**Kick-off: table-top humanoid robot**

Our customer sells learning and home gadgets online. They want a small humanoid service robot that entertains, teaches and runs home devices by voice. Plan for 10,000 a year.

**What it does**
- It has 17 driven axes, a touch screen in the chest, and a camera and lit eyes in the head.
- It walks and dances on a table, and can stand still on one foot without relying on quick corrections.
- It holds 50 g hung in each hand, arms straight out, standing on both feet.
- It looks at least 50° to each side.
- It notices people nearby, and switches devices over 2.4 GHz Wi-Fi and by infrared remote codes.
- A wake word and set commands work without internet.

**Limits**
- Standing, arms down: at most 560 mm high, 300 mm wide and 160 mm deep.
- Mass: at most 2.5 kg.
- 30 minutes of mixed walking and gesturing on one charge.
- Indoors, dry, 5 to 35 °C.
- It charges from the customer's existing adapter: 12 V, 4 A, 5.5 x 2.1 mm plug.

**Parcels and returns**
- Packed, it survives a 0.8 m drop. The head worries them most.
- The depot must be able to change any single drive with hand tools, without breaking a glued joint.
- The owner must be able to change the battery with an ordinary screwdriver.
- Buyers judge it by close-up pictures, so the fronts must be glossy and free of sink marks.

**Money**
It will retail at about 450 dollars. Aim for a factory cost of 180 dollars, tooling spread over three years. Layout, materials, processes and suppliers are open.

---

**What one foot and one arm must carry**

I plan on 2.2 kg: about 0.48 kg in each leg and 1.24 kg in the rest.

- Hip roll, standing on one foot: the free leg's mass lies about 0.11 m from the standing hip, and the rest 0.037 m. 9.81 x (0.48 x 0.11 + 1.24 x 0.037) = 0.97 N m.
- Knee, deep squat on both feet: at most 1.1 kg x 9.81 x 0.053 m = 0.57 N m.
- Shoulder, arm straight out with 50 g: 9.81 x (0.05 x 0.19 + 0.10 x 0.12 + 0.14 x 0.03) = 0.25 N m.

**1. Spending 17 axes**

One axis turns the neck, three move each arm, and five each leg: hip roll, hip pitch, knee, ankle pitch and ankle roll. Six per leg and two per arm also make 17, and would let the legs turn. But gestures need elbows, so I keep those. The robot turns by shuffling.

**2. One servo case, two gearings**

Fifteen joints use a bought serial bus servo of 45.2 x 24.7 x 35 mm, rated 0.64 N m and 1.86 N m stalled. That covers squat and arm, but not the hip's 0.97 N m. A larger hip servo would need its own horn, idler and fork. Instead the two hip roll servos have the same case geared 640:1 instead of 345:1: 1.15 N m rated, 3.4 stalled, at 165°/s instead of 310. One case, one horn and one idler throughout also serve the cost aim.

At rated torque an ankle holds the body's weight 0.64 / (2.2 x 9.81) = 30 mm fore or aft of its axis. A deep squat on one leg could need up to 1.14 N m at the knee, which is too much. The standing knee bends by only 29°, which keeps both soles down as the robot leans.

**3. Feet that allow a slow step**

Each sole is 90 x 130 mm and starts 22 mm from the robot's middle. Upright, the weight therefore falls outside either foot. Soles that reached past the middle would collide. So hips and ankles roll by 13° while the torso stays upright. I estimate that this brings the centre of mass about 15 mm inside the rubber pads, which run almost the sole's full width.

**4. Shells that are the skeleton**

Metal brackets inside decorative covers would add parts and width at every joint. Here the 2 mm shells of arms, thighs and shins hold their servos directly and are 36.4 mm wide at the joints, between fork cheeks 38.8 mm apart.

A fork on the horn alone would put 2.2 x 9.81 x 0.021 = 0.45 N m of bending on an ankle's output. So limb forks also hold the servo's far side, on an acetal idler. At hip stall each of the horn's four M2 screws would take 3.4 / (4 x 0.007) = 121 N. The horn's two flats therefore also sit in a fitted pocket.

Forks, links and shins are PC-ABS for toughness. The other limb shells are ABS.

**5. A torso that opens without falling apart**

If chest and back held the servos, opening them would free the limbs. Instead two halves of glass-filled nylon form a frame that carries neck, shoulders, hips and two boards. Chest and back are covers that also hold the bushes of neck and shoulders. Six M3 x 35 screws from behind join them through the frame.

For the glossy fronts, the chest's bosses are short and cored, and meet posts of the frame. In forks, links and forearms, hollow posts from the other half reach forward, so the visible side needs only short bosses.

**6. A head that gets knocked in the post**

The head's hub passes an acetal bush, and its foot runs in a ring of the frame with 0.25 mm a side. Fore and aft the neck servo's boss has 0.3 mm, so the ring stops a hub that shifts level that way before the servo does. A push on the head also tips the hub, and that the ring doesn't catch in time. The head's leads rise on the neck axis, where they only twist. Stops act at 63°, beyond the commanded 60°.

**7. Energy and thinking within the price**

The servos want 7.4 V, so the pack has two lithium cells, 2.6 Ah. Thirty minutes allows 5.2 A on average, a third of the 16.3 A that all servos draw at rated torque. Above 30 A the electronics shed arms and neck, while the legs stay powered. The 12 V adapter feeds a 1.5 A charger.

A phone-class computer could handle free speech on board, but costs too much here. An ESP32-S3 module hears set commands and leaves free speech to a server.

**8. Seventy-eight mouldings per robot**

That is 780,000 a year, so these pieces are injection moulded, in 48 shapes. The arms' forks, upper arms and forearms serve both sides, and one half bush serves neck and shoulders, which saves moulds.

**How the pieces are made**
- Moulded: ABS covers and limb shells; PC-ABS forks, links and shins; PA6-GF30 frame; acetal bushes and idlers; PC eyes, oval window and touch button; HDPE sensor dome. Faces are drafted, and holes across the pull need side cores.
- Stamped: four foot servo brackets, 1.5 mm galvanised steel.
- Die cut: rubber pads and wrist rings, PC film windows.
- Etched and placed: motion, main, power and eye boards.
- Bought: servos, horns, screen, camera, speakers, microphone, sensors, aerial, pack, switch, socket, screws and threaded inserts.

**Leads that must survive the dance**

Seventeen three-core leads plug in without splices: ten from the motion board and seven from servo to servo. Slots 1.1 mm wide, and hooks on the hip and ankle links, pinch the 1.3 mm cores on either side of a moving loop. How many bends the cores last is open: each loop must be cycled through its joint's whole range before the grips' places are final.

**Order of assembly**
1. Centre each servo. In thigh, shin and arm, horn and idler go on from outside, once the shell round the servo is closed.
2. Build the legs: thigh, shin, foot, ankle link, hip link. Press in the leads before closing each piece.
3. Build the arms: hand, forearm, upper arm, shoulder fork.
4. Lay neck servo, legs and arms in the frame's back, then close its front.
5. Fit the boards, then the head: bowl, cap, ears, ear discs.
6. Plug in and close chest and back. Fit battery and door.

Service runs in reverse. The foot covers' screws are reached through holes in the pads.

**Check against the brief**
- 17 axes, screen, camera, lit eyes: met.
- Standing on one foot: hip torque met, 0.97 against 1.15 N m; balance and walking to be tested.
- 50 g per hand: met, 0.25 against 0.64 N m at the shoulder.
- Head turn: met, 60° each way.
- Size: met, about 503 x 242 x 130 mm.
- Mass: estimated at 2.2 kg; to be weighed.
- 30 minutes: to be tested.
- Adapter: its plug fits; charging to be tested.
- Presence sensing, Wi-Fi, infrared and offline commands: to be tested.
- 5 to 35 °C: to be tested. At 2.5 A the charger's ABS bosses could reach about 75 °C, 40 above the room. So it charges at 1.5 A: if its heat falls with the current, they reach about 35 + 40 x 1.5 / 2.5 = 59 °C. This heat is still my main worry. Before any robot is sold, a test at 35 °C must show that ABS and cells both bear it; otherwise the current comes down further. A full charge takes at least 2.6 / 1.5 = 1.7 hours, instead of 1.0.
- 0.8 m drop: missed so far. A blow on the head, from any side or straight down, tips or lowers the hub and still reaches the neck servo first. The frame must let that servo tilt and shift further, every way, than the hub does before ring and bush stop it; the head will then sit and turn more loosely. How much room this takes round the servo, and what then keeps it from turning with the head, must be worked out before the drop is tested.
- Changing a drive: met; screws, plugs, pinched leads and pressed ear discs only.
- Changing the battery: met; two screws and its plugs.
- Glossy fronts: to be tested on first mouldings.
- Cost: not costed. The common servo, shared arm shells and small computer serve it; 48 moulds work against it. Parts, assembly and tooling, spread over 30,000 robots, must be quoted and summed against 180 dollars before any mould is ordered.

Trade-offs I accept: without power the robot sags, as the servos have no brakes. It could topple off the table onto someone, so at switch-off or on a low pack the power board keeps legs and controller live for 5 s, while the robot crouches. Then it cuts them in any case, as a finger may be caught or the controller hang. Pinching stays open, in those 5 s as in any other motion: how far the servos' torque must be limited has to be worked out, and the force measured at the joints' gaps. A pose from which the robot sags without toppling must be found by test before any is sold. Only the neck has a hard stop. The hands don't grip. The screen is glued in, so broken glass means a new chest. A film on the glass holds its shards.

The frame's moulds wait for the neck, whose change the model below doesn't have yet.

design.py (build123d, millimetres) builds the pieces and their assembly, and ends with product, the parts list, where each made piece names the folder of its shop programs. Its other words: bodies: what moves as one, the first standing still; joins: how the copies of a body hold; joints: a tree, each at 0 in the pose drawn; cables: drawn only; order: each copy with the way it comes from, and how far; show: about six seconds of the product at work; yearly: how many are made in a year; spec: the ratings, loads, sizes and flows of such a product; drives: what moves each axis; tools: tool points with their payload; balances: it walks, flies, swims or balances. Part 1 of 4:

FILE: design.py
"""Table-top service humanoid: 17 bus servos in moulded shells, a touch screen in the chest, a camera and lit eyes in the head."""
import math
from bisect import bisect
from collections import defaultdict, namedtuple
from functools import cache
from itertools import accumulate, pairwise

from build123d import *


# Skeleton. The robot faces -y; its left side is +x.
SIDES = {"left": 1, "right": -1}
HIP_X, HIP_Z = 37, 262  # hip roll axes
SHOULDER_X, SHOULDER_Y = 98, 96  # shoulder roll axes, from the middle and above the hips
HEAD_Y = 187  # middle of the head above the hips
UPPER_ARM, FOREARM = 73, 66  # shoulder to elbow, elbow to wrist
HIP_LINK, SHIN, ANKLE_LINK = 57, 68, 47  # from axis to axis
KNEE = (26.5, -46)  # knee axis from the hip pitch axis, across and along the thigh's front face
SPLAY, THIGH_SLANT, SHIN_LEAN = 2, 25.5, 3
ARM_POSE = {"left": (16, 33, 45), "right": (14, 27, 22)}  # forward, outward, elbow inward

# Mouldings
WALL, RIB, INSIDE_R = 2, 1.2, 1
DRAFT, CORE_DRAFT = 2, 0.75  # outer faces; ribs, bosses and seats
LEAD_IN, GLUE, RUNNING = 0.4, 0.1, 0.15  # chamfers; play a side of glued and of running fits
GATE_FLAT = 0.5  # a piece that fills its seat has a flat so deep, as room for the stub of its gate
TIGHT = 0.08  # a pressed peg is so much thicker than its hole
BOSS_D, PILOT_D, PILOT_DEPTH = 4.4, 1.7, 8.5  # for 2.2 tapping screws
HARD_PILOT_D = 1.9  # their pilot in polycarbonate and glass-filled nylon
WELL_BOSS_D, WELL_D, CLEAR_D = 7, 4.5, 2.4  # sunk heads of M2 and 2.2 screws
SPIGOT, TAPPER_SEAT = 1, 3  # a boss enters its mate so far; the screw's head bears here
CORE_D, THIN_D = 1.3, 0.6  # cores of the servo leads (22 AWG in 60 strands, 0.27 of PVC) and of the sensor leads (32 AWG)
LEAD_W, LEAD_NOTCH = 3 * CORE_D, 2.7  # a servo lead's width, and half the height of its notch
GRIP, GRIP_T, GRIP_MOUTH = CORE_D - 0.2, 1.15, 1  # a slot that pinches a lead, the rib that has it, and its lead-in

# Serial bus servo. Its axis is z, its output at +z, its tail toward -y.
SERVO_L, SERVO_W, SERVO_H = 45.2, 24.7, 35
SERVO_NOSE, SERVO_NOSE_R = SERVO_W / 2, 9
SERVO_TAIL = SERVO_L - SERVO_NOSE
SERVO_FACE, SERVO_LAND, SERVO_LAND_Y = 16, 14.5, -23  # half heights of the case and of its screw lands, and where these begin
SERVO_HOLES = [(-10.25, -29), (10.25, -29)]  # M2, on both lands
SERVO_THREAD, SERVO_SEAT = 6, 16.3  # depth of these threads; their screws' heads bear here
SERVO_BOSS_D, STUB_D, STUB_TOP = 13, 6, 21.6
SOCKET, SOCKET_PINS = (6, 7, 12), (8, -30.5)  # one in each tail corner
SPLINE_D, SPLINE_ROOT, SPLINE_TEETH, SPLINE_TOP = 5.9, 5.3, 25, 21.2  # 25T servo spline
SPLINE_PLAY, HORN_BORE = 0.01, 3.3  # a side, in the horn's spline; the hole for its centre screw
SERVO_PLAY = 0.2
# Two gearings of one case and motor: ratio, rated and stall torque in N m, degrees a second unloaded, all at 7.4 V. The slower one rolls the hips
GEARINGS = {"Servo": (345, 0.64, 1.86, 310), "Hip servo": (640, 1.15, 3.4, 165)}

# Horn and idler share one outline, so that every cheek has the same pocket.
HORN_D, HORN_FLATS, HORN_T, HORN_PCD, HORN_HUB_D = 20, 17, 3, 14, 9
HORN_HOLES = [(x * HORN_PCD / 8 ** 0.5, y * HORN_PCD / 8 ** 0.5) for x in (-1, 1) for y in (-1, 1)]
CASE_HALF = SERVO_FACE + SERVO_PLAY + WALL  # a shell round a servo
CHEEK_IN = CASE_HALF + 1.2  # inner face of every fork
HORN_FOOT, HORN_TOP = SERVO_H / 2 + 0.3, CHEEK_IN + HORN_T
HORN_SEAT = HORN_TOP + WALL  # heads of the horn screws
STUB_COLLAR_D = 7.5  # DIN 967 screw that keeps an idler on its stub
HUB_D, BUSH_T, BUSH_FLANGE, COLLAR_L = 28, 1.3, 1.2, 4.4  # hubs of neck and shoulders and their bushes
BUSH_CRUSH, BUSH_PEG, BUSH_PEG_D = 0.04, (-COLLAR_L / 2, 0), 2  # a half bush is so much wider than its collar, and is pressed on a peg in the crown
COLLAR_D = HUB_D + 2 * BUSH_T + 0.2

# Arms. Outlines are rows of circles (x, y, radius), anticlockwise; a negative radius is a hollow. Side views are rows of (y, height, blend).
FORK_HALF, FORK_BASE, FORK_THROAT = 31, -29, -20.5
FORK_CHEEK_R, FORK_ROUND = 22.5, 20  # the cheek's edge rounds over from this height
# The fork's outline at its seam, at its cheek and on the cheek's face: the cheek's radius, the hollow at its neck, and the corner of the foot
FORK_OUTLINES = [[(0, 0, r), neck, corner, *[(x, -y, radius) for x, y, radius in (corner, neck)]] for r, neck, corner in (
    (FORK_CHEEK_R, (-15, 27, -6), (FORK_BASE + 4, 19.5, 4)), (FORK_CHEEK_R, (-19, 23, -6), (FORK_BASE + 4, 13, 4)), (19, (-17.5, 20, -6.5), (-20.5, 9.5, 4)))]
FORK_CROWN = (18, 1.2)  # the low dome on each cheek: radius, height
FORK_SCREWS, FORK_JOIN = [(-23.3, y) for y in (-12, 12)], 18  # the bosses meet so far in front of the seam
FORK_GRIP = (3.5, 22.5)  # here the left arm's lead enters the hollow front cheek (y, z); the right arm's has a slot at -y
FORK_PORT = 7.7  # half width and height of the driver's way through the foot to the pitch horn's screws
ARM_OUTLINE = [(0, 0, 17.5), (0, -UPPER_ARM, 21)]
ARM_SIDE = [(30, CASE_HALF, 0), (-22, CASE_HALF, 10), (-44, 28.5, 22), (-110, 28.5, 0)]
ARM_EDGE, ARM_DRAFT, ELBOW_THROAT = 4.5, 3, -UPPER_ARM + 21.5
ARM_PORT = [(0, 12.2, 2.5), (-4.6, 12.6, 1), (-4.6, 10, 1), (4.6, 10, 1), (4.6, 12.6, 1)]  # under the fork's front cheek; a lead's plug passes it
FLANK_GRIP, ELBOW_GRIP, GRIP_Z = 14.3, (9, -37), 4  # places of the leads in the arm's grips
ARM_RIB, FOREARM_RIBS = -14, (-10, -21)
FOREARM_R, FOREARM_EDGE, WRIST_GAP, WRIST_RING_T = 19.5, 8, 1.6, 2
FOREARM_OUTLINE = [(0, 0, FOREARM_R), (0, -FOREARM - 25, 20.3)]
TENON, WRIST_PINS = (35.4, 20, 16), [(-7, 11), (7, 11)]  # the hand's tenon, and the forearm's bosses that pass through it
WRIST_RING = (2 * FOREARM_R + 1, 2 * CASE_HALF, FOREARM_EDGE + 0.5), (TENON[0], 2 * TENON[2], FOREARM_EDGE - WALL + 0.2)  # outside and hole
HAND_OUTLINE = [(-7.5, 12, 11), (76, -38, 100), (-9, -80, 10), (-62, -22, 85), (6.5, 12, 11)]
HAND_SIDE, HAND_TAPER = [(60, CASE_HALF, 0), (-31, CASE_HALF, 90), (-110, 4.5, 0)], -20  # it thins toward the tips of thumb and fingers, at this angle
# The gap between them, from the palm round the thumb's tip and the fingers' tip to the ridge inside the fingers
HAND_GAP = [(-9, -48, 5.5), (-18.5, -55.5, -3.5), (-40, -64, 5), (-40, -100, 5), (21, -97, 4), (-1.5, -66, -3.5), (0.5, -54, 2.5), (5, -48.5, -3.5), (-0.5, -44.5, 2)]
PALM_SCOOP, CLAW_EDGE = {0: (-8, -39, 7), 8: (-2, -39, 5)}, 2  # the palm slopes into the gap: where these circles lie at the hand's face
HAND_SCREWS, HAND_JOIN = [(-11.5, -24), (11.5, -24)], 8.5  # in hand and forearm the bosses meet so far beyond the seam

# Legs
LEG_HALF, LEG_EDGE, JOINT_R = 29, 2.6, 16.5
THIGH_OUTLINE = [(-3, 8, 12.5), (-11.5, -57.5, 4), (14.5, -64, -2), (29, -56, 14), (37, -13, 6), (1, 8, 12.5)]  # a crease parts slab and knee barrel
LID = 13.5  # thigh and shin are a deep half and a lid; their seam lies so far from the middle
THIGH_SCREWS, THIGH_JOINS = [(-7.5, -53.5), (3, -53.5)], (0, 8.5)  # the first from the inner side, the second from the outer; where their bosses meet
THIGH_BAND = (-3, 0.9)  # on the outer side, what lies in front of this x is so much lower
HIP_NOTCH, KNEE_NOTCH, SHIN_NOTCH = (7, 9, 1, 19, 9), (8, 14, 1, 42, -52), (6, 10, 1, 16, -62)  # for the leads (width, height, radius, x, y)
HIP_GRIP, KNEE_GRIP = (17.5, -1), (KNEE[0] + SERVO_NOSE + GRIP / 2, -38)  # in the thigh; the second pinches against the servo's flank
BOWL_GRIP, ANKLE_GRIP, SOLE_GRIP = (-20, -36.5), (SERVO_NOSE + GRIP / 2, -50), (18.5, 9, 7)  # likewise in the shin, and on the sole
SHIN_BOWL = [(0, 0, 22.5), (-31, -14, -7), (-36.5, -25.5, 4.5), (-14.5, -38.5, 10.5), (10, -35, 11)]  # cheek, hollow, lip, and the slope down into the stem
SHIN_CHEEK = [(0, 0, 19), (-26.5, -17.5, -6.5), (-26.5, -28, 3.5), (-8, -28.5, 9), (9, -30, 8.5)]  # the flat of its side, toward which the bowl rounds off
SHIN_STEM = [(-21, -38, 4.5), (-31, -58, -14.5), (0, -SHIN, JOINT_R), (12, -34, 4.5)]
SHIN_MOUTH = [(-34, 40, 2), (-34, -24, 2), (12, -27, -2), (16, -37, 2), (40, -37, 2), (40, 40, 3)]
HIP_FRONT = [(0, HIP_LINK, 16), (-27, 40, -7), (-24, 24, 5.5), (-24, -30, 5.5), (24, -30, 5.5), (24, 24, 5.5), (27, 40, -7)]
ANKLE_FRONT = [(0, ANKLE_LINK, 14), (-20, 23, 9), (-23, -30, 6), (23, -30, 6), (20, 23, 9)]
LINKS = {  # front outline, side view, axis to axis, throat of the pitch fork, throat of the roll fork
    "hip": (HIP_FRONT, [(80, 26.5, 0), (29, 26.5, 10), (0, 19, 0)], HIP_LINK, 24.5, 18.5),
    "ankle": (ANKLE_FRONT, [(80, 26.5, 0), (31, 26.5, 10), (0, 19, 0)], ANKLE_LINK, 17.5, 15.5),
}
LINK_EDGE, LINK_SCREW_X, LINK_HALF = 3, 13, 30
LINK_JOINS = {"hip": 17, "ankle": 15}  # the bosses meet so far in front of the seam
CLIPS = {"hip": (32.5, 26.5, 2), "ankle": (24.5, 25.1, 1)}  # the clip on a link's back (y, z, leads)
CLIP_W, CLIP_T, CLIP_BARB = 4, 1.4, 0.5
CUP_RIM, CUP_RIBS, CUP_RIB, CUP_TAB = 15, 6, 1.8, 8  # hip cup: rim above the axis, count and height of its ribs, length of its tab
SOLE_X, SOLE_Y, SOLE_R, SOLE_TOP, PAD_T = (-23, 67), (-67, 63), 21, 11, 1
SOLE_WELL = (-16.5, 57, -59, 55, 18)
PAD, PAD_HOLES, PAD_HOLE_D = (89, 28, 13), [(-24, 0), (24, 0)], 5.5  # from rim to rim; the foot cover's screws are reached through them
PADS = [(sum(SOLE_X) / 2, y) for y in (-45.5, 41.5)]
# Toe cap and heel, which meet in a crease: from and to y, height, fullness, and each end's depth and fullness in plan and from the side
FOOT_DOMES = [((-63, 6), 42, 2.5, ((34, 3.4, 2.1), (35, 3, 1.6))), ((-42, 60.5), 31, 3.2, ((44, 3, 2.2), (30, 3.4, 2.2)))]
FOOT_X = (-20.5, 64.5)
FOOT_OPENING = (39, -28.5, 36)  # outer, front and rear edge
FOOT_SCREWS = [(x + dx, y + dy) for x, y in PADS for dx, dy in PAD_HOLES]
BRACKET_T, BRACKET_W, BRACKET_FOOT, BRACKET_SEAT, BRACKET_REACH = 1.5, 29, 4.5, 13, 27  # ankle servo bracket
BRACKET_HOLES, BRACKET_R = [(-10.5, 22.5), (10.5, 22.5)], 1.5

# Torso: x across, y above the hips, z forward
# Rows of (y, half width, depth of the chest, depth of the back
TORSO_ROWS = [(-23, 54, 40, 41, 4.6), (16, 55, 48, 43, 4.6), (34, 58, 52.5, 46, 4.6), (62, 63, 56, 48, 4.2), (92, 66, 57.5, 49, 3.8), (104, 66, 57, 48.5, 3.6),
              (113, 65, 53, 44.5, 3.5), (119, 61.5, 47, 39.5, 3.2), (123, 54, 41, 34.5, 2.8), (127.5, 39, 31, 27.5, 2.3), (131.5, 21.5, 21.5, 21.5, 2)]
BELLY = (33, 1.8, 7)  # the lower end: depth, fullness from the front and from the side
ARCH_TOP, ARCH_FRONT, ARCH_BACK, ARCH_R = 31, 28.5, 33, 15
SHOULDER_COLLAR, NECK_COLLAR = 66.4, 130.5  # outer faces
SCREEN_Y, SCREEN_W, SCREEN_H, SCREEN_Z, BEZEL = 61, 80, 52, 58, 3.5
GLASS_T, PANEL, LIT = 1.2, (69.2, 50, 4), (57.6, 43.2)  # 2.8 inch TFT panel
OVAL_Y, OVAL_W, OVAL_H = 14, 44, 19
BEZEL_RISE, APRON_Z, APRON_TILT = 1.5, 51.5, 14  # the rim round the glass; below it the apron with the oval window slopes back
SHIELD, SHIELD_BLEND = [(38, 85, 6), (38, 37, 6), (22, 10, 9), (0, 22, 29)], 12  # half of the face that both lie in, and the width over which it runs out into the chest
LEDGE = 2.5  # width of the ledges under oval window and touch button
DOME_Y, DOME_D, DOME_BACK, DOME_BALL = 114, 12, 41, (105, 40, 16.5)  # presence sensor; its front is part of a ball (y, z, radius)
MIC_Y, MIC_Z, MIC_D, MIC_H = 94.5, 55.3, 6, 2.7
PIR_D, PIR_H, PIR_FLANGE, PIR_TAB = 8.2, 4.5, (9.2, 0.4), 0.8  # TO-5 can with its flange and index tab
DOME_WALL, DOME_FLANGE = 0.9, 1  # polythene this thin lets body heat through
FACET_PITCH, FACET_R, FACET_RISE = 2.6, 5, 0.3  # seven lenses inside the dome, whose foci lie on the sensor
BAR_SCREWS, BAR_R, BAR_EYE = [(-9.5, 0), (9.5, 0)], 3.5, (5.4, 6.2)  # clamps of presence sensor and camera; radius and hole of the middle
INSERT_KNURL, INSERT_BITE, INSERT_L = 4.5, 0.25, 6  # heat-set inserts M3
INSERT_D = INSERT_KNURL - 2 * INSERT_BITE  # the insert's standard hole, which narrows from its mouth; the knurl that melts into the boss is left off
BODY_SCREWS = [(s * x, y) for x, y in ((24, 115), (47, 48), (8, -3)) for s in (-1, 1)]
BODY_BOSS_D, BODY_SCREW_L, BODY_JOIN = 8.4, 35, 4  # the back's bosses stand in sockets of the frame, which reach so far in front of the seam
SOCKET_PLAYS, BODY_CLEAR_D = [play for play in (0.4, 0.7, 0.7) for _ in (-1, 1)], 3.6  # a side: the upper pair locates the back; ISO 273 coarse for M3
SOCKET_BOSS_D = BODY_BOSS_D + 3.8
BODY_FOOT, BODY_SEAT = WALL - BODY_JOIN, 2 * WALL - BODY_JOIN
INSERT_CORES = [depth for depth in (20, 20, 16) for _ in (-1, 1)]  # the chest's bosses are cored down to its wall
INSERT_BOSS_D, INSERT_FOOT, CROWN = 7, 30, (10, 2.5)  # the chest's short bosses stand on posts of the frame, in a crown of ribs (across, high)
PITCH_SERVO_X, NECK_SERVO_Y = 34.5, 93
FRAME_SIDE = [(8, -3, 6.7), (18, 12, 3), (23.2, 14.5, -2), (47.5, 20.5, 4), (48.5, 46, 6), (50, 107, 3.5), (25, 115, 7)]  # its left edge, from below
FRAME_OUTLINE = FRAME_SIDE + [(-x, y, r) for x, y, r in FRAME_SIDE[::-1]]
# Ways for the leads (width, height, radius, x, y)
FRAME_WINDOWS = [(11.5, 18, 3, -34.5, 54), (11.5, 18, 3, 34.5, 54), (24, 39.5, 3, 0, 53.75), (5.4, 11, 2, 0, 122)]
CHARGE_WINDOW = (11, 16, 2, 0, -1.5)  # in the frame's back, round the plug of the charging socket's lead
LEG_GRIP, ARM_GRIP = (24, 49.5), (51.5, 60)  # slots in the frame's back and front, into which the limbs' leads are pressed sideways
BOARD_T = 1.6
POWER_D, WIRE_PITCH, WIRE_HOLE_D = 2.2, 6, 2.15  # plus and minus of the supply (16 AWG, FEP), and the rows of holes that they are soldered in
SUPPLY_CORES = {"ON": "red", "GND": "black", "LOGIC": "orange"}  # in this order from -x to +x, on the power board and on the motion board
LINK_CORES = {"+5V": "red", "GND": "black", "TX": "grey", "RX": "white", "WAKE": "yellow"}  # likewise on the motion board and on the main board
SERVICE_CORES = {"HOST": "red", "USB-": "white", "USB+": "green", "GND": "black"}  # likewise on the power board and on the main board
XT30_PITCH = 5  # plugs of the pack and of the supply lead
MOTION_BOARD, MOTION_TAB, MOTION_Z = (-29, 29, 19, 94), (12, 9), 22.5
MOTION_HOLES = [(x, y) for x in (-25, 25) for y in (38, 89)]
LIMB_PLUGS = {"hip": 46.5, "thigh": 57.5, "ankle": 68.5, "arm": 79.5}  # up each side of the motion board
# Mouths of the sockets: (x, y, the way that they face in degrees, or None if upright)
MOTION_PLUGS = {f"{side} {name}": (s * 28, y, 90 - 90 * s) for side, s in SIDES.items() for name, y in LIMB_PLUGS.items()} | {"link": (0, 22, None)}
BUS_PITCH, BUS_MOUTH = 2.5, 6.6  # Mini-SPOX socket: between its pins, and from them to its mouth
REAR_PLUGS = {"supply": (0, 40), "shoulders": (0, 63.5), "neck": (0, 69.5)}  # on the motion board's back, in the frame's middle window
MAIN_PLUGS = {"link": (0, 31, 270), "service": (27, 31, 270), "screen": (-38, 62, 180), "presence": (-27.8, 93, 90), "right eye": (-21.3, 93, 90),
              "camera": (-9.8, 93, 90), "left eye": (1.7, 93, 90), "touch": (8.1, 93, 90), "left speaker": (14.5, 93, 90),
              "right speaker": (20.4, 93, 90), "microphone": (27.3, 93, 90)}
MODULE_AT = (MAIN_PLUGS["camera"][0], 68)  # the computer module lies under the camera's plug
MAIN_BOARD, MAIN_Z = (-38, 38, 31, 93), 41
MAIN_HOLES = [(x, y) for x in (-34, 34) for y in (40, 89)]
AERIAL, AERIAL_AT, AERIAL_PLUG = (25, 9, 0.3), (-46, 92, 36), (MODULE_AT[0] - 6, MODULE_AT[1] - 7.1)  # film aerial on a fin of the frame, and the module's U.FL socket
POWER_BOARD, POWER_Z = (-42, 42, 52, 88), 25.5  # in front of the battery bay
POWER_NOTCH = (17, 77)  # it clears the neck servo
POWER_HOLES = [(s * x, y) for x, y in ((38.5, 56.5), (21, 79)) for s in (-1, 1)]
POWER_PLUGS = {"battery": (5, 71), "thermistor": (-8, 71), "USB": (-18, 71), "supply": (0, 56), "switch": (-31, 84), "charge": (29, 88),
               "service": (15, 52)}
CHARGE_LAMP = (36, 86)  # seen through a hole in the back
PACK, PACK_Y, PACK_Z = (68, 37, 19), 48, 30  # two 18650 cells side by side
BAY, BAY_Y = (69, 46), 52  # the pack's plugs and leads lie above it
HATCH, HATCH_Z = (-41, 41, 17, 104), 50.5  # flat of the back
DOOR, DOOR_SCREWS = (76, 64), [(0, BAY_Y - 28.5), (0, BAY_Y + 28.5)]
PACK_LEAD_X, PLUG_WINDOW = 30, (35, 7, 1, -5.5, 71)  # the pack's sockets and the USB service port stand through the floor of its bay
SWITCH_AT, SWITCH_HOLE, JACK_AT, JACK_D = (-26, 93), (19.2, 13), (26, 93), 8
VENTS = [(x, 110) for x in range(-12, 13, 6)]

# Head: its origin is its middle
HEAD_R, HEAD_BAND, BROW = 53.5, 38.5, 4  # the cap and the bowl lie between the ears; the cap reaches down between the eyes
NECK_D = 41
NECK_FOOT = NECK_COLLAR + BUSH_FLANGE + 0.5 - HEAD_Y
NECK_HORN = NECK_SERVO_Y - HEAD_Y  # middle of the neck servo
NECK_HUB_D, NECK_JOURNAL_D, NECK_PLAY = HUB_D - 0.3, 22.8, 0.25  # the hub runs in the collar bush, and its foot in a ring of the frame with this play a side
NECK_WINDOW = (-1.5, -64, 2)  # below the bush the hub is open in front, so it turns past the head's leads (before y, below z, corner radius)
NECK_RIB, NECK_RIB_R = 4, 8  # three ribs inside the hub: width, and the radius to which they reach
NECK_RANGE, NECK_STOP = 60, 63  # the window's edges meet two lugs of the frame, between which the leads lie
HEAD_SCREWS, HEAD_JOIN, HEAD_LUG = [(-26, -4.5), (26, -4.5)], 37, 9  # from behind (x, z), through tabs of the cap at this y, into lugs of the bowl
CAP_SLIDE = 1  # the cap comes down so far behind its place, and slides forward under the eyes' bezels
EAR_X, EAR_R, EAR_KNEE, EAR_FLOOR, EAR_DISC_D, EAR_GAP = 54, 23.5, 43, 49.5, 37, 1.5
EAR_TIES, SPEAKER_AT, SPEAKER_D = [(-11, 12), (-11, -12)], (6.5, 0), 28
EAR_SCREW = (29.5, 0)  # below each ear, into a lug of the bowl
EAR_PEGS, EAR_PEG_D = [(-15, 0), (4, 15.5), (4, -15.5)], 2.5
EYE_TURN, EYE_DROP, EYE_D, EYE_HOLE, LENS_D = 28, 3, 35, 29, 24
EYE_PLUG = (2.5, 0)
EYE_BACK, LENS_SEAT, EYE_BOARD_D, EYE_SCREWS = 41, 50.5, 27.5, [(0, -10.3), (0, 10.3)]
CAMERA_WINDOW, MOUTH = (12, 11.5, 31), (15, 5.2, -32)  # width, height, and angle above the equator
PANE_T, PANE_SEAT, PANE_DISH = 0.5, HEAD_R - 0.75, 62  # their seats are dished so that the mould draws
CAMERA, CAMERA_BORE = (8.5, 5), 8.2  # module (side, depth), and the level bore that clears its field of 54 x 41 degrees
CAMERA_AT = (-33.6, PANE_SEAT * math.sin(math.radians(CAMERA_WINDOW[2])))  # its back (y, z)
CAMERA_BAR = CAMERA_AT[0] - CAMERA[1] / 2
TOUCH_D, TOUCH_Z = 26, 50.6


# ---------------------------------------------------------------- shapes that all mouldings use


def belt(circles, inset=0.0, z=0.0):
    """The face inside a belt drawn round circles (x, y, radius), moved in by inset."""
    rims = [(Vector(x, y, z), r - inset) for x, y, r in circles]
    normals = []
    for (a, ra), (b, rb) in zip(rims, rims[1:] + rims[:1]):
        turn = math.atan2((b - a).Y, (b - a).X) - math.acos((ra - rb) / (b - a).length)
        normals.append(Vector(math.cos(turn), math.sin(turn)))
    edges = []
    for k, (centre, r) in enumerate(rims):
        before, after, (next_centre, next_r) = normals[k - 1], normals[k], rims[(k + 1) % len(rims)]
        edges.append(Edge.make_tangent_arc(centre + before * r, Vector(-before.Y, before.X), centre + after * r))
        edges.append(Edge.make_line(centre + after * r, next_centre + after * next_r))
    return Face(Wire(edges))


def oblong(x0, x1, y0, y1, r):
    """The outline of a rectangle with round corners."""
    return [(x1 - r, y1 - r, r), (x0 + r, y1 - r, r), (x0 + r, y0 + r, r), (x1 - r, y0 + r, r)]


def centred(w, h, r, x=0, y=0):
    return oblong(x - w / 2, x + w / 2, y - h / 2, y + h / 2, r)


def pad(outline, z0, z1, inset=0.0, draft=DRAFT, edge=0.0):
    """An outline at z0, drawn up to z1 with draft, its top edge rounded."""
    with BuildPart() as block:
        extrude(belt(outline, inset, z0), z1 - z0, dir=(0, 0, 1), taper=draft)
        if edge:
            fillet(block.faces().sort_by(Axis.Z)[-1].edges(), edge)
    return block.solid()


def hanging(outline, z0, z1, inset=0.0, draft=CORE_DRAFT, edge=0.0):
    """A pad that has its outline at z0 and grows toward z1: a rib under a wall, or a recess sunk from above."""
    return pad(outline, -z1, -z0, inset - (z1 - z0) * math.tan(math.radians(draft)), draft, edge).mirror(Plane.XY)


def roof(side, inset=0.0, nose=False):
    """All that lies under a side view given as (y, height, blend); with nose, its lower end is round about the origin."""
    points = [(y, h - inset) for y, h, _ in side]
    with BuildPart() as under:
        with BuildSketch(Plane.YZ) as view:
            with BuildLine():
                if nose:
                    (y, h), r = points[-2], points[-1][1]
                    turn, stop = math.atan2(h, y) + math.acos(r / math.hypot(y, h)), math.radians(180 - DRAFT)
                    points[-1] = (r * math.cos(turn), r * math.sin(turn))
                    end = (r * math.cos(stop), r * math.sin(stop))
                    RadiusArc(points[-1], end, -r)
                    Polyline(end, (r / math.cos(stop), 0), (points[0][0], 0), *points)
                else:
                    Polyline((points[-1][0], 0), (points[0][0], 0), *points, close=True)
            make_face()
            for corner, (_, _, blend) in zip(points, side):
                if blend:
                    fillet(view.vertices().sort_by_distance(corner)[0], blend)
        extrude(amount=100, both=True)
    return under.solid()


def crowned(outline, side, edge, inset=0.0, draft=DRAFT, nose=False):
    """A half body from its front outline and its side view, rounded where the two meet."""
    with BuildPart() as half:
        add(pad(outline, 0, max(h for _, h, _ in side) + 1, inset, draft))
        add(roof(side, inset, nose), mode=Mode.INTERSECT)
        crown = [f for f in half.faces() if abs(f.normal_at().X) < 1e-6 and f.center().Z > 0.1 and (f.normal_at().Z > 0.1 or f.center().Z < 1)]
        rim = [e for f in crown for e in f.edges() if e.center().Z > 0.01 and sum(e in g.edges() for g in crown) == 1]
        fillet(rim, edge - inset)
    return half.solid()


def cushion(foot, waist, face, z0, z1, z2, fullness, inset=0.0, draft=1):
    """A half body that narrows from the outline foot at z0 toward waist, and from z1 rounds over into the flat outline face at z2."""
    top, stop = z2 - inset, math.radians(81)
    steps, rises = round(6.5 * (z1 - z0) / (top - z1)), [math.sin(stop * k / 9) for k in range(10)]
    overs = [1 - math.sqrt(1 - rise ** fullness) for rise in rises]
    levels = [(z0 + (z1 - z0) * k / steps, 0) for k in range(steps)] + [(z1 + (top - z1) * rise / rises[-1], over / overs[-1]) for rise, over in zip(rises, overs)]
    sections = []
    for z, over in levels:
        outline = [[a + (b - a) * ((z - z0) / (z2 - z0)) ** 2 + (c - b) * over for a, b, c in zip(*circles)] for circles in zip(foot, waist, face)]
        sections.append(belt(outline, inset + (z - z0) * math.tan(math.radians(draft)), z))
    with BuildPart() as half:
        loft(sections)
    return half.solid()


def turned(profile, at=(0, 0)):
    """A solid of revolution about z from (radius, z) points."""
    with BuildPart() as body:
        with BuildSketch(Plane.XZ.shift_origin((at[0], 0, 0)).offset(-at[1])):
            with BuildLine():
                Polyline(*profile, close=True)
            make_face()
        revolve(axis=Axis((*at, 0), (0, 0, 1)))
    return body.solid()


def section(y, x0, x1, height, fullness, slope, count, relief):
    """Half a superellipse that stands on z = 0 and leans in by the draft; relief moves its points."""
    middle, half = (x0 + x1) / 2, (x1 - x0) / 2
    lean, turns = min(slope * height, 0.6 * half), [k * math.pi / 400 for k in range(401)]
    rise = [math.sin(t) ** (2 / fullness) if 0 < k < 400 else 0 for k, t in enumerate(turns)]
    fine = [Vector(middle + (half - lean * r) * math.copysign(abs(math.cos(t)) ** (2 / fullness), math.cos(t)), y, height * r) for t, r in zip(turns, rise)]
    run = [0, *accumulate((b - a).length for a, b in zip(fine, fine[1:]))]
    spots = [(bisect(run, s := run[-1] * k / count) - 1, s) for k in range(1, count)]
    points = [fine[0], *(relief(fine[i] + (fine[i + 1] - fine[i]) * ((s - run[i]) / (run[i + 1] - run[i]))) for i, s in spots), fine[-1]]
    ways = [Vector(-lean, 0, way * height).normalized() * (run[-1] / count) for way in (1, -1)]
    return Wire([Edge.make_spline(points, ways, parameters=list(range(count + 1)), scale=False), Edge.make_line(fine[-1], fine[0])])


def between(rows, y):
    """The row at y, on smooth curves that pass through the given rows and never overshoot them."""
    rates = [[(v - u) / (b[0] - a[0]) for u, v in zip(a, b)] for a, b in pairwise(rows)]
    slopes = [rates[0], *([2 * p * q / (p + q) if p * q > 0 else 0 for p, q in zip(a, b)] for a, b in pairwise(rates)), rates[-1]]
    k = min(max(bisect([row[0] for row in rows], y), 1), len(rows) - 1)
    step = rows[k][0] - rows[k - 1][0]
    t = (y - rows[k - 1][0]) / step
    return [a + (b - a) * t * t * (3 - 2 * t) + step * t * (1 - t) * (p * (1 - t) - q * t) for a, b, p, q in zip(rows[k - 1], rows[k], slopes[k - 1], slopes[k])]


def sculpted(rows, ends, inset=0.0, count=31, points=16, relief=lambda point: point):
    """A half body lofted along y through rows (y, from x, to x, height, fullness).
    Each end closes over (depth, fullness in plan, fullness from the side); with one end given, the other is square."""
    first, last = rows[0][0] + inset, rows[-1][0] - inset
    leans = [math.atan2(a[2] - b[2], b[0] - a[0]) for a, b in zip(rows[:1] + rows, rows[1:] + rows[-1:])]
    rows = [(y - inset * math.sin(lean), x0 + (wall := inset * math.cos(lean)), x1 - wall, height - wall, fullness)
            for (y, x0, x1, height, fullness), lean in zip(rows, leans)]

    def row_at(y):
        _, x0, x1, height, fullness = between(rows, y)
        middle, half = (x0 + x1) / 2, (x1 - x0) / 2
        for (depth, plan, side), left in zip(ends, (y - first, last - y)):
            s = max(1 - left / (depth - inset), 0)
            half, height = half * (1 - s ** plan) ** (1 / plan), height * (1 - s ** side) ** (1 / side)
        return y, middle - half, middle + half, height, fullness

    fine = [row_at(first + 0.08 + (last - first - 0.16) * (1 - math.cos(k * math.pi / 300)) / 2) for k in range(301)]
    run = [0, *accumulate(math.hypot(b[0] - a[0], max(abs(b[2] - a[2]), abs(b[3] - a[3]))) for a, b in zip(fine, fine[1:]))]
    wires = []
    for k in range(count):
        s = run[-1] * k / (count - 1)
        i = min(bisect(run, s), 300)
        a, b = fine[i - 1], fine[i]
        slope = math.tan(math.radians(DRAFT)) * min(math.hypot(1, (b[2] - a[2]) / (b[0] - a[0])), 5)
        wires.append(section(*row_at(a[0] + (b[0] - a[0]) * (s - run[i - 1]) / (run[i] - run[i - 1])), slope, points, relief))
    return Solid.make_loft(wires)


def arch(radius, x0, x1):
    """The upper half of a cylinder along x."""
    return Solid.make_cylinder(radius, x1 - x0, Plane((x0, 0, 0), (0, 1, 0), (1, 0, 0)), 180)


def oval(at, half_x, half_y, z0, z1, draft):
    """An oval prism that has this size at z0 and grows toward z1."""
    grow = abs(z1 - z0) * math.tan(math.radians(draft))
    return Solid.make_loft([Wire.make_ellipse(half_x + g, half_y + g, Plane((*at, z))) for g, z in ((0, z0), (grow, z1))], ruled=True)


# ---------------------------------------------------------------- features that the mouldings share

PIN_TAPER = math.tan(math.radians(CORE_DRAFT))


def boss(at, d, z0, z1=70):
    """A round boss that is d across at its free end z0."""
    return turned([(0, z0), (d / 2, z0), (d / 2 + abs(z1 - z0) * PIN_TAPER, z1), (0, z1)], at)


def pilot(at, z0, way=1, depth=PILOT_DEPTH, d=PILOT_D):
    """A blind hole with a lead-in, from the face z0 upward or downward."""
    taper = depth * PIN_TAPER / 2
    return turned([(0, z0 - way * 0.2), (d / 2 + 0.25, z0 - way * 0.2), (d / 2 + 0.25, z0), (d / 2 + taper, z0 + way * LEAD_IN),
                   (d / 2 - taper, z0 + way * depth), (0, z0 + way * depth)], at)


def well(at, z0, seat, top=70, d=WELL_D, clear=CLEAR_D):
    """A screw's clearance hole from z0 to its seat, and the well of its head."""
    return turned([(0, z0 - 0.1), (clear / 2, z0 - 0.1), (clear / 2, seat), (d / 2, seat), (d / 2 + (top - seat) * PIN_TAPER, top), (0, top)], at)


def tied(at, d, z0, to, z1=40):
    """A boss that is joined to the wall at the point to."""
    return hanging([(*at, d / 2), (*to, d / 2)], z0, z1, draft=0.6)


def screw_joint(points, head_side, beyond=0, top=70, depth=PILOT_DEPTH):
    """Bosses, their ends and holes where a tapping screw joins two halves: the boss that takes its thread enters a socket in the boss under its head.
    That one is hollow and reaches so far beyond the seam, so that the other is short and cored down to its wall."""
    if head_side:
        z = -beyond
        sockets = [turned([(0, z - 1), (BOSS_D / 2 + 0.3, z - 1), (BOSS_D / 2 + 0.1, z + SPIGOT), (0, z + SPIGOT)], at) for at in points]
        ends = [boss(at, WELL_BOSS_D - 0.1, z, 0) for at in points if beyond]
        return [boss(at, WELL_BOSS_D, z, top) for at in points], ends, sockets + [well(at, z, z + TAPPER_SEAT) for at in points]
    foot = beyond - SPIGOT
    ends = [turned([(0, foot), (BOSS_D / 2 - 0.2, foot), (BOSS_D / 2 - 0.05, beyond), (0, beyond)], at) for at in points]
    return [boss(at, BOSS_D, beyond, top) for at in points], ends, [pilot(at, foot, 1, depth) for at in points]


def boss_rooms(points, beyond):
    """The room that the other half's hollow bosses take beyond the seam."""
    return [boss(at, WELL_BOSS_D + 0.3, beyond, -1) for at in points]


def core_pin(start, way, d, depth, beyond=0):
    """A tapered pin that is d across in the middle of its hole, and reaches so far beyond the hole's mouth."""
    tip, length = d / 2 - depth / 2 * PIN_TAPER, depth + beyond
    return Solid.make_cone(tip, tip + length * PIN_TAPER, length, Plane(Vector(start) + Vector(way) * depth, z_dir=-Vector(way)))


def cored(shell, holes):
    """A moulding with the holes across its pull (start, direction, diameter, depth), which the pins of a side core form."""
    with BuildPart() as piece:
        add(shell)
        add([core_pin(*hole) for hole in holes], mode=Mode.SUBTRACT)
    return piece.part


def gate_flat(reach, z):
    """What is kept of a piece whose rim reaches so far along x at the height z."""
    return pad(oblong(-2 * reach, reach - GATE_FLAT, -2 * reach, 2 * reach, 1), z - WALL, z + 10)


def rib(x0, x1, y0, y1, z0=0, z1=40):
    return hanging(oblong(x0, x1, y0, y1, 0.4), z0, z1, draft=0.6)


def window(outline, top=CHEEK_IN, parting=0):
    """An opening that runs out through the parting plane."""
    return pad(outline, parting - 2, top, draft=CORE_DRAFT)


def notch(x, y, w=5, h=8):
    return window(centred(w, h, 1, x, y), LEAD_NOTCH)


def servo_outline(tail=-SERVO_TAIL):
    side = SERVO_NOSE - SERVO_NOSE_R
    return [(side, side, SERVO_NOSE_R), (-side, side, SERVO_NOSE_R), (2 - SERVO_NOSE, tail + 2, 2), (SERVO_NOSE - 2, tail + 2, 2)]


def servo_seat(at=Location(), screws=True):
    """Bosses and holes by which a half shell holds a servo: two screws, and a bore for the servo's own boss."""
    bosses = [at * boss(hole, WELL_BOSS_D - 0.4, SERVO_LAND) for hole in SERVO_HOLES] if screws else []
    r = SERVO_BOSS_D / 2 + SERVO_PLAY / 2
    holes = [turned([(0, SERVO_FACE), (r + 0.6, SERVO_FACE), (r, SERVO_FACE + 0.6), (r, CHEEK_IN), (0, CHEEK_IN)])]
    return bosses, [at * hole for hole in holes + [well(hole, SERVO_LAND, SERVO_SEAT) for hole in SERVO_HOLES if screws]]


def grip_slot(leads=1):
    """The slot that pinches leads which run along y through the origin; they are pressed in from -z."""
    half, r = leads * LEAD_W / 2 + 0.1, GRIP / 2
    side = [(r - half * PIN_TAPER, half), (r + half * PIN_TAPER, -half), (r + LEAD_IN, -half - GRIP_MOUTH - 0.2)]
    with BuildPart() as slot:
        with BuildSketch(Plane.XZ):
            Polygon(*side[::-1], *[(-x, z) for x, z in side], align=None)
        extrude(amount=1.5, both=True)
    return slot.solid()


def lead_grip(x0, x1, leads=1, root=40):
    """Strain relief: a rib from x0 to x1 with such a slot."""
    return rib(x0, x1, -GRIP_T / 2, GRIP_T / 2, -leads * LEAD_W / 2 - GRIP_MOUTH, root) - grip_slot(leads)


def side_grips(x, y):
    """A lead's grip on each side wall of an arm. At FLANK_GRIP they reach the servo's flanks, and locate it."""
    return [Pos(s * x, y, GRIP_Z) * Rot(0, 0, 90 - 90 * s) * lead_grip(SERVO_NOSE + SERVO_PLAY - FLANK_GRIP, 15) for s in (-1, 1)]


def horn_shape(z0, z1, grow=0.0, draft=0.0):
    """The outline of horn and idler: a disc with two flats."""
    with BuildPart() as shape:
        with BuildSketch(Plane.XY.offset(z0)):
            Circle(HORN_D / 2 + grow)
            Rectangle(2 * HORN_D, HORN_FLATS + 2 * grow, mode=Mode.INTERSECT)
        extrude(amount=z1 - z0, taper=draft)
    return shape.solid()


def cheek_seat(top, driven, at=Location()):
    """Boss and holes by which a fork's cheek, top high, takes a horn with four screws, or an idler in a thin ring, on four ribs."""
    ring = horn_shape(-36, -CHEEK_IN, 1.9 if driven else 1.5, CORE_DRAFT).mirror(Plane.XY)
    pocket, lead_in = horn_shape(CHEEK_IN - 1, HORN_TOP if driven else top - WALL, 0.1, CORE_DRAFT), horn_shape(CHEEK_IN - 0.3, CHEEK_IN + 0.4, 0.7, 45)
    if driven:
        holes = [pocket] + [pad(centred(w, h, 1), HORN_TOP - 1, top - WALL, draft=CORE_DRAFT) for w, h in ((HORN_D - 1.5, 3), (3, HORN_FLATS - 1))]
        holes += [boss((0, 0), 6.6, top - WALL, HORN_TOP - 1)] + [well(hole, HORN_TOP, HORN_SEAT) for hole in HORN_HOLES]
    else:
        holes = [pocket - [turn * rib(HORN_PCD / 2 - 0.5, HORN_D, -0.5, 0.5, HORN_TOP) for turn in PolarLocations(0, 4)]]
    return at * ring, [at * hole for hole in (lead_in, *holes)]


def horn_slot(x0, x1):
    """Half the pocket of a horn or idler that lies along x and is shut in between two halves."""
    return window(oblong(x0, x1, -HORN_FLATS / 2 - 0.1, HORN_FLATS / 2 + 0.1, 0.3), HORN_D) & Solid.make_cylinder(HORN_D / 2 + 0.1, x1 - x0 + 2,
            Plane.YZ.offset(x0 - 1))


# ---------------------------------------------------------------- the skin
# Each half lies on its parting plane z = 0, y runs up the link, and inset = WALL gives the room inside.


@cache
def fork_skin(inset=0.0):
    """Cheek and foot are one form: the round cheek narrows to a neck, and bends over into the oval foot."""
    radius, rise = FORK_CROWN
    with BuildPart() as skin:
        add(cushion(*FORK_OUTLINES, 0, FORK_ROUND, FORK_HALF, 3.5, inset))
        if not inset:
            with BuildSketch(Plane.XZ):
                with BuildLine():
                    TangentArc((0, FORK_HALF + rise), (radius, FORK_HALF), tangent=(1, 0))
                    Polyline((radius, FORK_HALF), (0, FORK_HALF), (0, FORK_HALF + rise))
                make_face()
            revolve(axis=Axis.Z)
    return skin.solid()


@cache
def upper_arm_skin(inset=0.0):
    return crowned(ARM_OUTLINE, ARM_SIDE, ARM_EDGE, inset, ARM_DRAFT)


@cache
def forearm_skin(inset=0.0):
    return pad(FOREARM_OUTLINE, 0, CASE_HALF - inset, inset, edge=FOREARM_EDGE - inset) & pad(oblong(-40, 40, -FOREARM - inset, 40, 5), 0, 30, 0, CORE_DRAFT)


@cache
def hand_skin(inset=0.0):
    """One claw: thumb and fingers are what the gap leaves of a body that tapers from the wrist."""
    aslant = [(*tuple(Vector(x, y).rotate(Axis.Z, -HAND_TAPER))[:2], r) for x, y, r in HAND_OUTLINE]
    scooped, top = [PALM_SCOOP.get(k, circle) for k, circle in enumerate(HAND_GAP)], CASE_HALF + 1
    gap = [belt(HAND_GAP, -inset), belt(scooped, -inset - top * math.tan(math.radians(DRAFT)), top)]
    with BuildPart() as skin:
        add(Rot(0, 0, HAND_TAPER) * crowned(aslant, HAND_SIDE, FOREARM_EDGE, inset))
        loft(gap, ruled=True, mode=Mode.SUBTRACT)
        if not inset:
            fillet([edge for edge in skin.edges(Select.NEW) if edge.center().Z > 0.1], CLAW_EDGE)
        add(pad(oblong(-40, 40, -100, 0, 5), 0, 30, inset, CORE_DRAFT), mode=Mode.INTERSECT)
        width, length, height = TENON
        add(pad(oblong(-width / 2, width / 2, -12, length, 7.5), 0, height - inset, inset, edge=FOREARM_EDGE - WALL + 0.2 - inset))
    return skin.solid()


@cache
def thigh_skin(parting, inset=0.0):
    return pad(THIGH_OUTLINE, parting, CASE_HALF - inset, inset, 1, LEG_EDGE - inset)


@cache
def shin_skin(parting, inset=0.0):
    bowl = cushion(SHIN_BOWL, SHIN_BOWL, SHIN_CHEEK, parting, LID, LEG_HALF, 2.2, inset)
    return bowl + pad(SHIN_STEM, parting, CASE_HALF - inset, inset, 1, LEG_EDGE - inset)


@cache
def link_skin(kind, inset=0.0):
    return crowned(*LINKS[kind][:2], LINK_EDGE, inset, 1, nose=True)


@cache
def foot_skin(inset=0.0):
    toe, heel = (sculpted([(y, *FOOT_X, height, fullness) for y in span], ends, inset) for span, height, fullness, ends in FOOT_DOMES)
    return toe + heel

def shield(point, inset):
    """Lifts a point of the chest toward the face of screen and apron: fully inside the shield's outline, less and less beyond it."""
    x, y, z = point
    ways = [(math.cos(a := math.radians(turn)), math.sin(a)) for turn in range(-90, 91, 2)]
    beyond = max(min((abs(x) - cx) * u + (y - cy) * v - r for cx, cy, r in SHIELD) for u, v in ways)
    t = min(max(1 - (beyond + inset / 2) / SHIELD_BLEND, 0), 1)
    face = min(SCREEN_Z - BEZEL_RISE, APRON_Z + (y - OVAL_Y) * math.tan(math.radians(APRON_TILT))) - inset
    return Vector(x, y, z + (face - z) * t * t * (3 - 2 * t) * min(z / face, 1) ** (3 - 3 * t))


@cache
def torso_skin(front, inset=0.0):
    rows = [(y, -half, half, chest if front else back, fullness) for y, half, chest, back, fullness in TORSO_ROWS]
    return sculpted(rows, [BELLY], inset, 55, 48, lambda point: shield(point, inset)) if front else sculpted(rows, [BELLY], inset, 41)


@cache
def head_skin(way, inset=0.0):
    """The upper (1) or lower (-1) half of the head's ball, flaring by the draft at its rim."""
    r, flare = HEAD_R - inset, math.radians(1)
    with BuildPart() as skin:
        with BuildSketch(Plane.XZ):
            with BuildLine():
                ThreePointArc((0, way * r), (r * 0.6, way * r * 0.8), start := (r * math.cos(flare), way * r * math.sin(flare)))
                Polyline(start, (r / math.cos(flare) + 2 * BROW * math.tan(flare), -way * 2 * BROW), (0, -way * 2 * BROW), (0, way * r))
            make_face()
        revolve(axis=Axis.Z)
    return skin.solid().rotate(Axis.Z, 5)


# ---------------------------------------------------------------- servo fittings


def spline(grow=0.0):
    """Corners of the 25T spline."""
    corners = [(SPLINE_ROOT / 2, -0.42), (SPLINE_D / 2, -0.08), (SPLINE_D / 2, 0.08), (SPLINE_ROOT / 2, 0.42)]
    return [((r + grow) * math.cos(a := (k + f) * 2 * math.pi / SPLINE_TEETH), (r + grow) * math.sin(a)) for k in range(SPLINE_TEETH) for r, f in corners]


def make_servo_case():
    with BuildPart() as case:
        extrude(belt(servo_outline(), z=-SERVO_FACE), 2 * SERVO_FACE)
        chamfer(case.edges().filter_by(Plane.XY), SERVO_FACE - SERVO_LAND - 0.1)
        with Locations(*[(0, SERVO_LAND_Y - 10, z * (SERVO_LAND + 2)) for z in (-1, 1)]):
            Box(2 * SERVO_W, 20, 4, mode=Mode.SUBTRACT)
        Cylinder(SERVO_BOSS_D / 2, SERVO_H)
        add(turned([(0, -STUB_TOP), (STUB_D / 2 - LEAD_IN, -STUB_TOP), (STUB_D / 2, LEAD_IN - STUB_TOP), (STUB_D / 2, 0), (0, 0)]))
        add(output_shaft(0.03), mode=Mode.SUBTRACT)
        with Locations((0, 0, SERVO_THREAD / 2 - STUB_TOP)):
            Cylinder(1.5, SERVO_THREAD, mode=Mode.SUBTRACT)
        with Locations(*[(x, y, z * (SERVO_LAND - SERVO_THREAD / 2)) for x, y in SERVO_HOLES for z in (-1, 1)]):
            Cylinder(1, SERVO_THREAD, mode=Mode.SUBTRACT)
        with Locations(*[(x * (SERVO_W - SOCKET[0]) / 2, SOCKET[1] / 2 - SERVO_TAIL) for x in (-1, 1)]):
            Box(*SOCKET, mode=Mode.SUBTRACT)
    return case.part


def output_shaft(play=0.0):
    """The part of a servo's output that runs in its case."""
    r, collar = 3 + play, 5 + play
    return turned([(0, -12 - play), (r, -12 - play), (r, 10 - play), (collar, 10 - play), (collar, 13 + play), (r, 13 + play), (r, SERVO_H / 2 + 0.2),
                   (0, SERVO_H / 2 + 0.2)])


def make_servo_output():
    with BuildPart() as output:
        add(output_shaft())
        with BuildSketch(Plane.XY.offset(SERVO_H / 2)):
            Polygon(*spline(), align=None)
        extrude(amount=SPLINE_TOP - SERVO_H / 2)
        with Locations((0, 0, SPLINE_TOP)):
            Hole(1.5, SERVO_THREAD)
    return output.part


def make_horn():
    """The aluminium disc horn that comes with each servo."""
    with BuildPart() as horn:
        add(horn_shape(CHEEK_IN, HORN_TOP, draft=1.5))
        add(turned([(0, HORN_FOOT), (HORN_HUB_D / 2, HORN_FOOT), (HORN_HUB_D / 2, CHEEK_IN), (0, CHEEK_IN)]))
        with BuildSketch(Plane.XY.offset(HORN_FOOT)):  # 25T servo spline
            Polygon(*spline(SPLINE_PLAY), align=None)
        extrude(amount=SPLINE_TOP - HORN_FOOT, mode=Mode.SUBTRACT)
        with Locations((0, 0, HORN_TOP)):
            Hole(HORN_BORE / 2)
            with Locations(*HORN_HOLES):
                Hole(1, HORN_T)
    return horn.part


def make_idler():
    hub_foot, r = SERVO_H / 2 + 0.1, STUB_D / 2 + RUNNING
    with BuildPart() as idler:
        add(horn_shape(CHEEK_IN, HORN_TOP, draft=1.5))
        add(turned([(0, hub_foot), (HORN_HUB_D / 2 - 0.1, hub_foot), (HORN_HUB_D / 2, CHEEK_IN), (0, CHEEK_IN)]))
        add(turned([(0, hub_foot), (r + LEAD_IN, hub_foot), (r, hub_foot + LEAD_IN), (r, HORN_TOP), (0, HORN_TOP)]), mode=Mode.SUBTRACT)
        add(boss((0, 0), STUB_COLLAR_D + 0.6, STUB_TOP - RUNNING), mode=Mode.SUBTRACT)
        add(gate_flat(HORN_D / 2, CHEEK_IN), mode=Mode.INTERSECT)
    return idler.part


def make_collar_bush():
    """Half of the split bush round a hub; x = 0 is the outer face of its collar."""
    bore, back, flange = HUB_D / 2 + RUNNING, (COLLAR_D + BUSH_CRUSH) / 2, COLLAR_D / 2 + 1.4
    x0, x1 = -COLLAR_L - 0.25, 0.05
    with BuildPart() as bush:
        with BuildSketch():
            with BuildLine():
                Polyline((x0 - BUSH_FLANGE, bore + LEAD_IN), (x0 - BUSH_FLANGE + LEAD_IN, bore), (x1 + BUSH_FLANGE - LEAD_IN, bore),
                         (x1 + BUSH_FLANGE, bore + LEAD_IN), (x1 + BUSH_FLANGE - 0.1, flange),
                         (x1 + 0.1, flange), (x1, back), (x0, back), (x0 - 0.1, flange), (x0 - BUSH_FLANGE + 0.1, flange), close=True)
            make_face()
        revolve(axis=Axis.X, revolution_arc=180)
        add(boss(BUSH_PEG, BUSH_PEG_D, bore - 0.5, 20), mode=Mode.SUBTRACT)
    return bush.part


# ---------------------------------------------------------------- arms


def fork_half(driven):
    """Half of a shoulder fork: a round cheek, the foot and half of the hub. The driven half has the whole web, to which the pitch horn is screwed.
    In the other, the arm's lead rises through the foot and passes a grip into the hollow cheek, where its loop rolls round the idler's ring."""
    tip, near, far = (PITCH_SERVO_X + z - SHOULDER_X for z in (CHEEK_IN - 0.5, HORN_TOP + 0.1, HORN_SEAT - 0.05))
    flat, bore, lead_in = HORN_FLATS / 2, HUB_D / 2 - WALL, HORN_D / 2 + 0.1 + LEAD_IN
    seat, seat_holes = cheek_seat(FORK_HALF, driven)
    bosses, spigots, holes = screw_joint(FORK_SCREWS, driven, FORK_JOIN, FORK_HALF, FORK_HALF - FORK_JOIN - WALL)
    outside = pad(centred(80, 80, 2), CHEEK_IN + 1, 40) - fork_skin(WALL / 2)
    bosses = [post - outside for post in bosses]
    half, foot = (BOSS_D / 2, 0) if driven else (RIB / 2, FORK_JOIN + 1)
    ties = [rib(FORK_BASE, x, y - half, y + half, foot) for x, y in FORK_SCREWS]

    def slab(x0, x1, y):
        return pad(oblong(x0, x1, -y, y, 0.3), 0, 20, draft=0.55)

    with BuildPart() as fork:
        add(fork_skin())
        add(arch(HUB_D / 2, tip - 1, FORK_BASE + 1.5) & slab(tip, 0, 20))
        add(fork_skin(WALL) - [seat, rib(FORK_THROAT - (WALL - 0.3 if driven else GRIP_T), FORK_THROAT + 0.1, -30, 30), *ties], mode=Mode.SUBTRACT)
        add(window(oblong(FORK_THROAT, 40, -40, 40, 2)), mode=Mode.SUBTRACT)
        add(arch(bore, tip, FORK_THROAT) & (slab(far if driven else near - 0.3, FORK_BASE, 20) + slab(far + 1, FORK_BASE + WALL + 0.6, 8.8)), mode=Mode.SUBTRACT)
        pocket = arch(HORN_D / 2 + 0.1, tip - 2, far) + Solid.make_cone(lead_in + 1, lead_in - 1, 2, Plane((tip - 1, 0, 0), (0, 1, 0), (1, 0, 0)), 180)
        add(pocket & slab(tip - 2, near, flat + 0.15), mode=Mode.SUBTRACT)
        for s in (-1, 1):  # the arm's lead passes the horn at its flat
            add(window(oblong(tip - 2, far + 2, *sorted((s * flat, s * 16)), 1), LEAD_NOTCH), mode=Mode.SUBTRACT)
        if driven:
            add(window(centred(9, 2 * FORK_PORT, 1, FORK_THROAT), FORK_PORT), mode=Mode.SUBTRACT)
            add((arch(bore - 0.3, tip, FORK_BASE) & slab(near, far, flat - 0.2)).mirror(Plane.XY))
        else:
            add(window(centred(5, 2 * FORK_SCREWS[1][1] + WELL_BOSS_D + 0.4, 1, FORK_THROAT), FORK_JOIN + 0.5), mode=Mode.SUBTRACT)
            grip_y, grip_z = FORK_GRIP
            add(window(centred(5, 2 * grip_y + FORK_PORT, 1, FORK_THROAT), grip_z - LEAD_W / 2 - GRIP_MOUTH), mode=Mode.SUBTRACT)
            add([Pos(FORK_THROAT - GRIP_T / 2, s * grip_y, grip_z) * Rot(0, 0, 90) * grip_slot() for s in (-1, 1)], mode=Mode.SUBTRACT)
        add(bosses if driven else bosses + spigots)
        add(seat_holes + holes, mode=Mode.SUBTRACT)
    return mirror(fork.part, Plane.XY) if driven else fork.part


WEB_HOLES = [((PITCH_SERVO_X + HORN_TOP - SHOULDER_X - 0.1, y, z), (1, 0, 0), d, WALL + d / 2)
             for d, places in ((6.5, [(0, 0)]), (CLEAR_D, HORN_HOLES)) for y, z in places]


def make_shoulder_front():
    return fork_half(False)


def make_shoulder_back():
    return cored(fork_half(True), WEB_HOLES)


def upper_arm_half(driven):
    """Half of an upper arm: the roll servo's case, and one cheek of the elbow."""
    bosses, holes = servo_seat()
    grips = side_grips(FLANK_GRIP, ARM_RIB) + (side_grips(*ELBOW_GRIP) if driven else [])
    seat, seat_holes = cheek_seat(ARM_SIDE[-1][1], driven, Pos(0, -UPPER_ARM))
    with BuildPart() as arm:
        add(upper_arm_skin())
        add(upper_arm_skin(WALL) - [seat, rib(-30, 30, ELBOW_THROAT, ELBOW_THROAT + WALL - 0.4), *bosses, *grips], mode=Mode.SUBTRACT)
        add(window(oblong(-40, 40, -120, ELBOW_THROAT + 0.1, 2)), mode=Mode.SUBTRACT)
        add(notch(0, ELBOW_THROAT, 18), mode=Mode.SUBTRACT)
        if not driven:
            add(pad(ARM_PORT, SERVO_FACE - 4, CHEEK_IN, draft=CORE_DRAFT), mode=Mode.SUBTRACT)
        add(holes + seat_holes, mode=Mode.SUBTRACT)
    return arm.part


def make_upper_arm_front():
    return upper_arm_half(False)


def make_upper_arm_back():
    return mirror(upper_arm_half(True), Plane.XY)


FOREARM_SCREWS = [(x, y - FOREARM - WRIST_GAP) for x, y in WRIST_PINS]


def forearm_half(back):
    bosses, holes = servo_seat(screws=back)
    pins, spigots, pin_holes = screw_joint(FOREARM_SCREWS, back, HAND_JOIN)
    grips = [grip for y in FOREARM_RIBS for grip in side_grips(FLANK_GRIP, y)]
    with BuildPart() as arm:
        add(forearm_skin())
        add(forearm_skin(WALL) - [*bosses, *pins, *grips], mode=Mode.SUBTRACT)
        for spigot in spigots:
            add(spigot)
        add([notch(0, FOREARM_R - 1, 13), *holes, *pin_holes], mode=Mode.SUBTRACT)
    return arm.part


def make_forearm_front():
    return forearm_half(False)


def make_forearm_back():
    return mirror(forearm_half(True), Plane.XY)


@cache
def hand_half(front):
    """Half of the left hand: palm, joined fingers, thumb, and the tenon that the forearm's bosses pin."""
    bosses, spigots, holes = screw_joint(HAND_SCREWS, front, HAND_JOIN)
    d, z = (BOSS_D, HAND_JOIN) if front else (WELL_BOSS_D, -HAND_JOIN)
    with BuildPart() as hand:
        add(hand_skin())
        add(hand_skin(WALL) - bosses, mode=Mode.SUBTRACT)
        for spigot in spigots:
            add(spigot)
        add(holes + [boss(at, d + 0.3, z, 20) for at in WRIST_PINS], mode=Mode.SUBTRACT)
    return hand.part


def make_left_hand_front():
    return hand_half(True)


def make_left_hand_back():
    return mirror(hand_half(False), Plane.XY)


def make_right_hand_front():
    return mirror(hand_half(True), Plane.YZ)


def make_right_hand_back():
    return hand_half(False)


def make_wrist_ring():
    with BuildPart() as ring:
        with BuildSketch():
            RectangleRounded(*WRIST_RING[0])
            RectangleRounded(*WRIST_RING[1], mode=Mode.SUBTRACT)
        extrude(amount=WRIST_RING_T)
    return ring.part


# ---------------------------------------------------------------- legs

KNEE_SERVO = Pos(*KNEE) * Rot(0, 0, 180)  # in the thigh
ANKLE_SERVO = Pos(0, -SHIN) * Rot(0, 0, 180)  # in the shin


@cache
def thigh_half(lid):
    """Lid or deep half of a thigh: the hip pitch and knee servos lie side by side in it, tails crossed."""
    parting = LID if lid else -LID
    hip_bosses, hip_holes = servo_seat()
    knee_bosses, knee_holes = servo_seat(KNEE_SERVO)
    joints = [screw_joint([at], k == lid, THIGH_JOINS[k], CASE_HALF - 1) for k, at in enumerate(THIGH_SCREWS)]
    bosses, spigots, holes = (sum(both, []) for both in zip(*joints))
    grips = [] if lid else [Pos(*HIP_GRIP) * lead_grip(-3, 15, 2), Pos(*KNEE_GRIP) * lead_grip(-0.1, 5)]
    with BuildPart() as thigh:
        add(thigh_skin(parting))
        add(thigh_skin(parting, WALL) - [*hip_bosses, *knee_bosses, *grips], mode=Mode.SUBTRACT)
        add(bosses + spigots)
        add(hip_holes + knee_holes + holes, mode=Mode.SUBTRACT)
        if lid:
            add(hanging(oblong(-30, THIGH_BAND[0], -80, -12, 3), CASE_HALF - THIGH_BAND[1], CASE_HALF + 1, draft=30), mode=Mode.SUBTRACT)
            add(boss(THIGH_SCREWS[0], CLEAR_D, PILOT_DEPTH + 0.5, CASE_HALF), mode=Mode.SUBTRACT)
        else:
            add([window(centred(*HIP_NOTCH), 2 * LEAD_NOTCH, parting), window(centred(*KNEE_NOTCH), LEAD_NOTCH, parting)], mode=Mode.SUBTRACT)
    return thigh.part


def make_thigh_lid():
    return thigh_half(True)


def make_thigh():
    return mirror(thigh_half(False), Plane.XY)


def make_right_thigh_lid():
    return mirror(thigh_half(True), Plane.XY)


def make_right_thigh():
    return thigh_half(False)
